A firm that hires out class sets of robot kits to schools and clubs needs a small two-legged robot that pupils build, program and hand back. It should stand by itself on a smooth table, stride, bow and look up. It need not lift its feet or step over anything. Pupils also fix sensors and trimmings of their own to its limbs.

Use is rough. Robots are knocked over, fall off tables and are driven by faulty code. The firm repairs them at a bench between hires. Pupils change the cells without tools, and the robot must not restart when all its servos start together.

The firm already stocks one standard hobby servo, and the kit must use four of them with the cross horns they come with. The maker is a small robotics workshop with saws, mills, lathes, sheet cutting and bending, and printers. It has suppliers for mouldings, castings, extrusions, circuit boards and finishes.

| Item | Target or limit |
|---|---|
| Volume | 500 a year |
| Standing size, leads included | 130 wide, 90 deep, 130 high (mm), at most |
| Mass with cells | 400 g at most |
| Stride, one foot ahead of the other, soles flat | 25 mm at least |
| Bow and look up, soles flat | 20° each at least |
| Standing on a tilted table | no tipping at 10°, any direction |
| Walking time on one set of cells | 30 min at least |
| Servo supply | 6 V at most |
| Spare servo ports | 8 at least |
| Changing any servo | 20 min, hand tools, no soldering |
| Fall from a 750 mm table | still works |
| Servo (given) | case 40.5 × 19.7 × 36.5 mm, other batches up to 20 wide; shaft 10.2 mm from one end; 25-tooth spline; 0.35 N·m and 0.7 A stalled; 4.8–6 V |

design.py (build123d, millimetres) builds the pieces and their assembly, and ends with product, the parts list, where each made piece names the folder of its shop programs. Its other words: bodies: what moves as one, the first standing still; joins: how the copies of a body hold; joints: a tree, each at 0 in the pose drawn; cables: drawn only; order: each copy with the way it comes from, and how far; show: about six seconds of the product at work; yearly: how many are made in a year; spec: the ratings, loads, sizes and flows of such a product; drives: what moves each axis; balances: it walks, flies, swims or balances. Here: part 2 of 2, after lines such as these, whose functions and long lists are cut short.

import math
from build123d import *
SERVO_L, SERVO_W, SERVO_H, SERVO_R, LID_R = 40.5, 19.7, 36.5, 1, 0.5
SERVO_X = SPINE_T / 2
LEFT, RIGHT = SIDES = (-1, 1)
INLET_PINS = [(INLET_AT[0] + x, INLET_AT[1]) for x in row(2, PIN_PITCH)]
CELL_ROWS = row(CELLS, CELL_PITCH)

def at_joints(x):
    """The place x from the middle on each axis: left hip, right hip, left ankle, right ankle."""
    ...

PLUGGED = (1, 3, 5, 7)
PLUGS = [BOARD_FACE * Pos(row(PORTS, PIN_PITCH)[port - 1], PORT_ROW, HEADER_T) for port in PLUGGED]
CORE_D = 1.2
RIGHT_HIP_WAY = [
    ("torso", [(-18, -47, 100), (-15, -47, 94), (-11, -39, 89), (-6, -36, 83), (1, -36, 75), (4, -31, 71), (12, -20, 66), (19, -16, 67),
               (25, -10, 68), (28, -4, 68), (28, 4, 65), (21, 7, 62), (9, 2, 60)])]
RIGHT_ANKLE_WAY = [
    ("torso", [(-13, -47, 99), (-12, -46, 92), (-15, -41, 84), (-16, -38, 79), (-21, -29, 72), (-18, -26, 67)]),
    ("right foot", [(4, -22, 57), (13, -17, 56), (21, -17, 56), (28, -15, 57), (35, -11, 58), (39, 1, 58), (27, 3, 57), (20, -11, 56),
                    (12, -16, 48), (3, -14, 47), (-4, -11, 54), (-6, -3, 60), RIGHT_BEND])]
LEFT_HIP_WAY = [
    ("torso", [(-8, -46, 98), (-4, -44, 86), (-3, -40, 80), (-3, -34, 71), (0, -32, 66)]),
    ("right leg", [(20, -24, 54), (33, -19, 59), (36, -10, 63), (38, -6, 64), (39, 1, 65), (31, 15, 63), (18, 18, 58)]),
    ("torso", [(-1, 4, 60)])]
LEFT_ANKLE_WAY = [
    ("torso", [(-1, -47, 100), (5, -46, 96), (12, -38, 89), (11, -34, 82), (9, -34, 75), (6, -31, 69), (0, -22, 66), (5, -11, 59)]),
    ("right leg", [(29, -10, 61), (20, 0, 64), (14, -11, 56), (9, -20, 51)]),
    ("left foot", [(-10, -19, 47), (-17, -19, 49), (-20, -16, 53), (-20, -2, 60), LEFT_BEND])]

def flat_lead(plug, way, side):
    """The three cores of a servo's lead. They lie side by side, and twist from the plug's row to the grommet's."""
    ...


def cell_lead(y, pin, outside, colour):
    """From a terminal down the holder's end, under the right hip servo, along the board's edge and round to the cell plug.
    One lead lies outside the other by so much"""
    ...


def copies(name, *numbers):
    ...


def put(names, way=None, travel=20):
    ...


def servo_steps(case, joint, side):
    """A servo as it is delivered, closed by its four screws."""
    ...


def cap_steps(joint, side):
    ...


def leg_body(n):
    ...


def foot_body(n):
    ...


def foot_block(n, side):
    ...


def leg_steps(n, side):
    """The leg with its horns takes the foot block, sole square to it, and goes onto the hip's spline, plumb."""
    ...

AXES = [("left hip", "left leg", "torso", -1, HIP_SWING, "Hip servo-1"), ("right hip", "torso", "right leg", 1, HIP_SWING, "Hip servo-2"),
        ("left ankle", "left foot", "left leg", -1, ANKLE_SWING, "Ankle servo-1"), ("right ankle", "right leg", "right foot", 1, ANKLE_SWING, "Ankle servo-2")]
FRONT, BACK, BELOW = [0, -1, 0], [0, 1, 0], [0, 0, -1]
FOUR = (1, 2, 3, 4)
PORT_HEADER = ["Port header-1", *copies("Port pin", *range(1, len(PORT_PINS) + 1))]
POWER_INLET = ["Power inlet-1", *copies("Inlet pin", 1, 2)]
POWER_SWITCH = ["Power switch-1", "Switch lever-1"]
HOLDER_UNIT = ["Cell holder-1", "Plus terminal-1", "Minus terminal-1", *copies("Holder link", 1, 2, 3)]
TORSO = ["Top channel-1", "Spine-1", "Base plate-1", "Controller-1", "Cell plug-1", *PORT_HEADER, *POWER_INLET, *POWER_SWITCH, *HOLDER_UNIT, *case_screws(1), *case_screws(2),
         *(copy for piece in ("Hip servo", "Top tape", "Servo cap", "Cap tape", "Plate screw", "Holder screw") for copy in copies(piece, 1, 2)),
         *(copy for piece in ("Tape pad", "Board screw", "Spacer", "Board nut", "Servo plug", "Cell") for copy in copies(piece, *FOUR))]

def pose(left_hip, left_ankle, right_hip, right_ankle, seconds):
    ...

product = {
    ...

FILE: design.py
    "bodies": {"left foot": foot_body(1), "left leg": leg_body(1), "torso": TORSO, "right leg": leg_body(2), "right foot": foot_body(2)},
    "joins": [
        # The glue is that of the tapes.
        *[[f"Top tape-{n}", other, "glue"] for n in (1, 2) for other in ("Top channel-1", f"Hip servo-{n}")],
        *[[f"Cap tape-{n}", other, "glue"] for n, (*_, case) in zip(FOUR, AXES) for other in (f"Servo cap-{n}", case)],
        *[[f"Tape pad-{n}", "Base plate-1" if n < 3 else "Cell holder-1", "glue"] for n in FOUR],
        *[[part, "Controller-1", "solder"] for part in (*PORT_HEADER, *POWER_INLET, "Power switch-1")],
        # The plugs grip by sprung contacts
        *[[f"Servo plug-{n}", f"Port pin-{3 * port - k}", "press"] for n, port in zip(FOUR, PLUGGED) for k in range(3)],
        *[["Cell plug-1", pin, "press"] for pin in copies("Inlet pin", 1, 2)],
        *[[f"Cell-{n}", "Cell holder-1", "snap"] for n in FOUR],
    ],
    # Every servo turns through 180 degrees. The controller keeps the hips to the middle 90, because the foot blocks swing towards the board
    # and the cell holder: up to there an ankle's lead has room for its bend at any angle of the ankle.
    # It also lets a leg's hip and ankle add up to 90 at most towards the board, so that the toe stays clear of the plugs and the cell leads.
    "joints": [{"name": name, "type": "hinge", "on": on, "moves": moves, "at": list(place.position), "axis": [sense, 0, 0], "range": [-swing, swing]}
               for (name, on, moves, sense, swing, _), place in zip(AXES, at_joints(SERVO_X + SERVO_H))],
    # Peak is the servo's stall torque, and rated a third of it.
    "drives": [{"joint": name, "by": [case, f"Servo output-{n}"], "rated": 0.12, "peak": 0.35, "speed": 300, "brake": False} for n, (name, *_, case) in zip(FOUR, AXES)],
    "balances": True,
    # Rails. VBAT: four AAA nickel cells (4.8 V nominal, the pack that the servos are rated for; 0.45 ohm with contacts, leads, switch and fuse),
    # by the red and black leads (0.22 mm2) to the 4 A inlet J5. An outside supply of 4 to 6 V takes the cell plug's place, so it never meets the cells.
    # The 3 A slide switch is the only stop: down takes J5, the middle is off, and up takes J3 and J4 (two cells each), which stay empty and dead.
    # VSERVO: from the switch through a resettable fuse (holds 2 A, trips at 4 A); 1 A walking, 4 x 0.7 A at most with all servos starting or stalled.
    # VCC: VSERVO through a Schottky diode, a 100 uF reservoir and a low-drop regulator; 3.3 V, 15 mA. The processor runs from 3.1 to 6.5 V on VSERVO.
    # Each servo has its driver and potentiometer inside, and one flat lead (brown ground, red VSERVO, orange pulse; 0.14 mm2 a core):
    # right hip on port 1, right ankle on port 3, left hip on port 5, left ankle on port 7. There is no brake, fan or other sensor.
    "cables": [
        *flat_lead(PLUGS[0], RIGHT_HIP_WAY, RIGHT),
        *flat_lead(PLUGS[1], RIGHT_ANKLE_WAY, RIGHT),
        *flat_lead(PLUGS[2], LEFT_HIP_WAY, LEFT),
        *flat_lead(PLUGS[3], LEFT_ANKLE_WAY, LEFT),
        cell_lead(CELL_ROWS[0], INLET_PINS[0], CORE_D, "red plastic"),
        cell_lead(CELL_ROWS[-1], INLET_PINS[1], 0, "black plastic"),
    ],
    # Each plug comes on its lead.
    "order": [
        put(["Top channel-1"]), put(["Spine-1"], BELOW), put(copies("Top tape", 1, 2), BELOW),
        *[{"group": f"hip servo {n}", "steps": [*servo_steps(f"Hip servo-{n}", n, side), *cap_steps(n, side)]} for n, side in zip((1, 2), SIDES)],
        put(["@hip servo 1"], BELOW, 50), put(["@hip servo 2"], BELOW, 50),
        {"group": "plate", "steps": [
            put(["Base plate-1"]), put(copies("Board screw", *FOUR), BACK), put(copies("Spacer", *FOUR), FRONT), put(copies("Tape pad", 1, 2), BACK)]},
        put(["@plate"], FRONT), put(copies("Plate screw", 1, 2), FRONT),
        {"group": "holder", "steps": [put(HOLDER_UNIT), put(copies("Tape pad", 3, 4), FRONT)]},
        put(["@holder"], BACK), put(copies("Holder screw", 1, 2), BACK),
        {"group": "board", "steps": [put(["Controller-1"]), put(PORT_HEADER, FRONT), put(POWER_INLET, FRONT), put(POWER_SWITCH, FRONT)]},
        put(["@board"], FRONT), put(copies("Board nut", *FOUR), FRONT),
        foot_block(1, LEFT), foot_block(2, RIGHT),
        put(copies("Servo plug", *FOUR), FRONT), put(copies("Cell", *FOUR), BACK), put(["Cell plug-1"], FRONT),
        # Switched on now, the controller holds all four bare splines at mid-travel (1.5 ms). Each horn goes on at the nearest tooth,
        # and what is left, 7 degrees at most, is trimmed in the program; ranges count from the trimmed zero.
        *leg_steps(1, LEFT), *leg_steps(2, RIGHT),
    ],
    "show": [pose(25, -25, -25, 25, 0.7), pose(-25, 25, 25, -25, 0.9), pose(25, -25, -25, 25, 0.9), pose(0, 0, 0, 0, 0.5),
             pose(-42, 15, -42, 15, 1), pose(40, -15, 40, -15, 1.3), pose(0, 0, 0, 0, 0.7)],
    # The height is that of the top channel; the cell holder stands 1 above it.
    "spec": {"size": [111, None, 115], "grams": 300, "volts": 6},
}
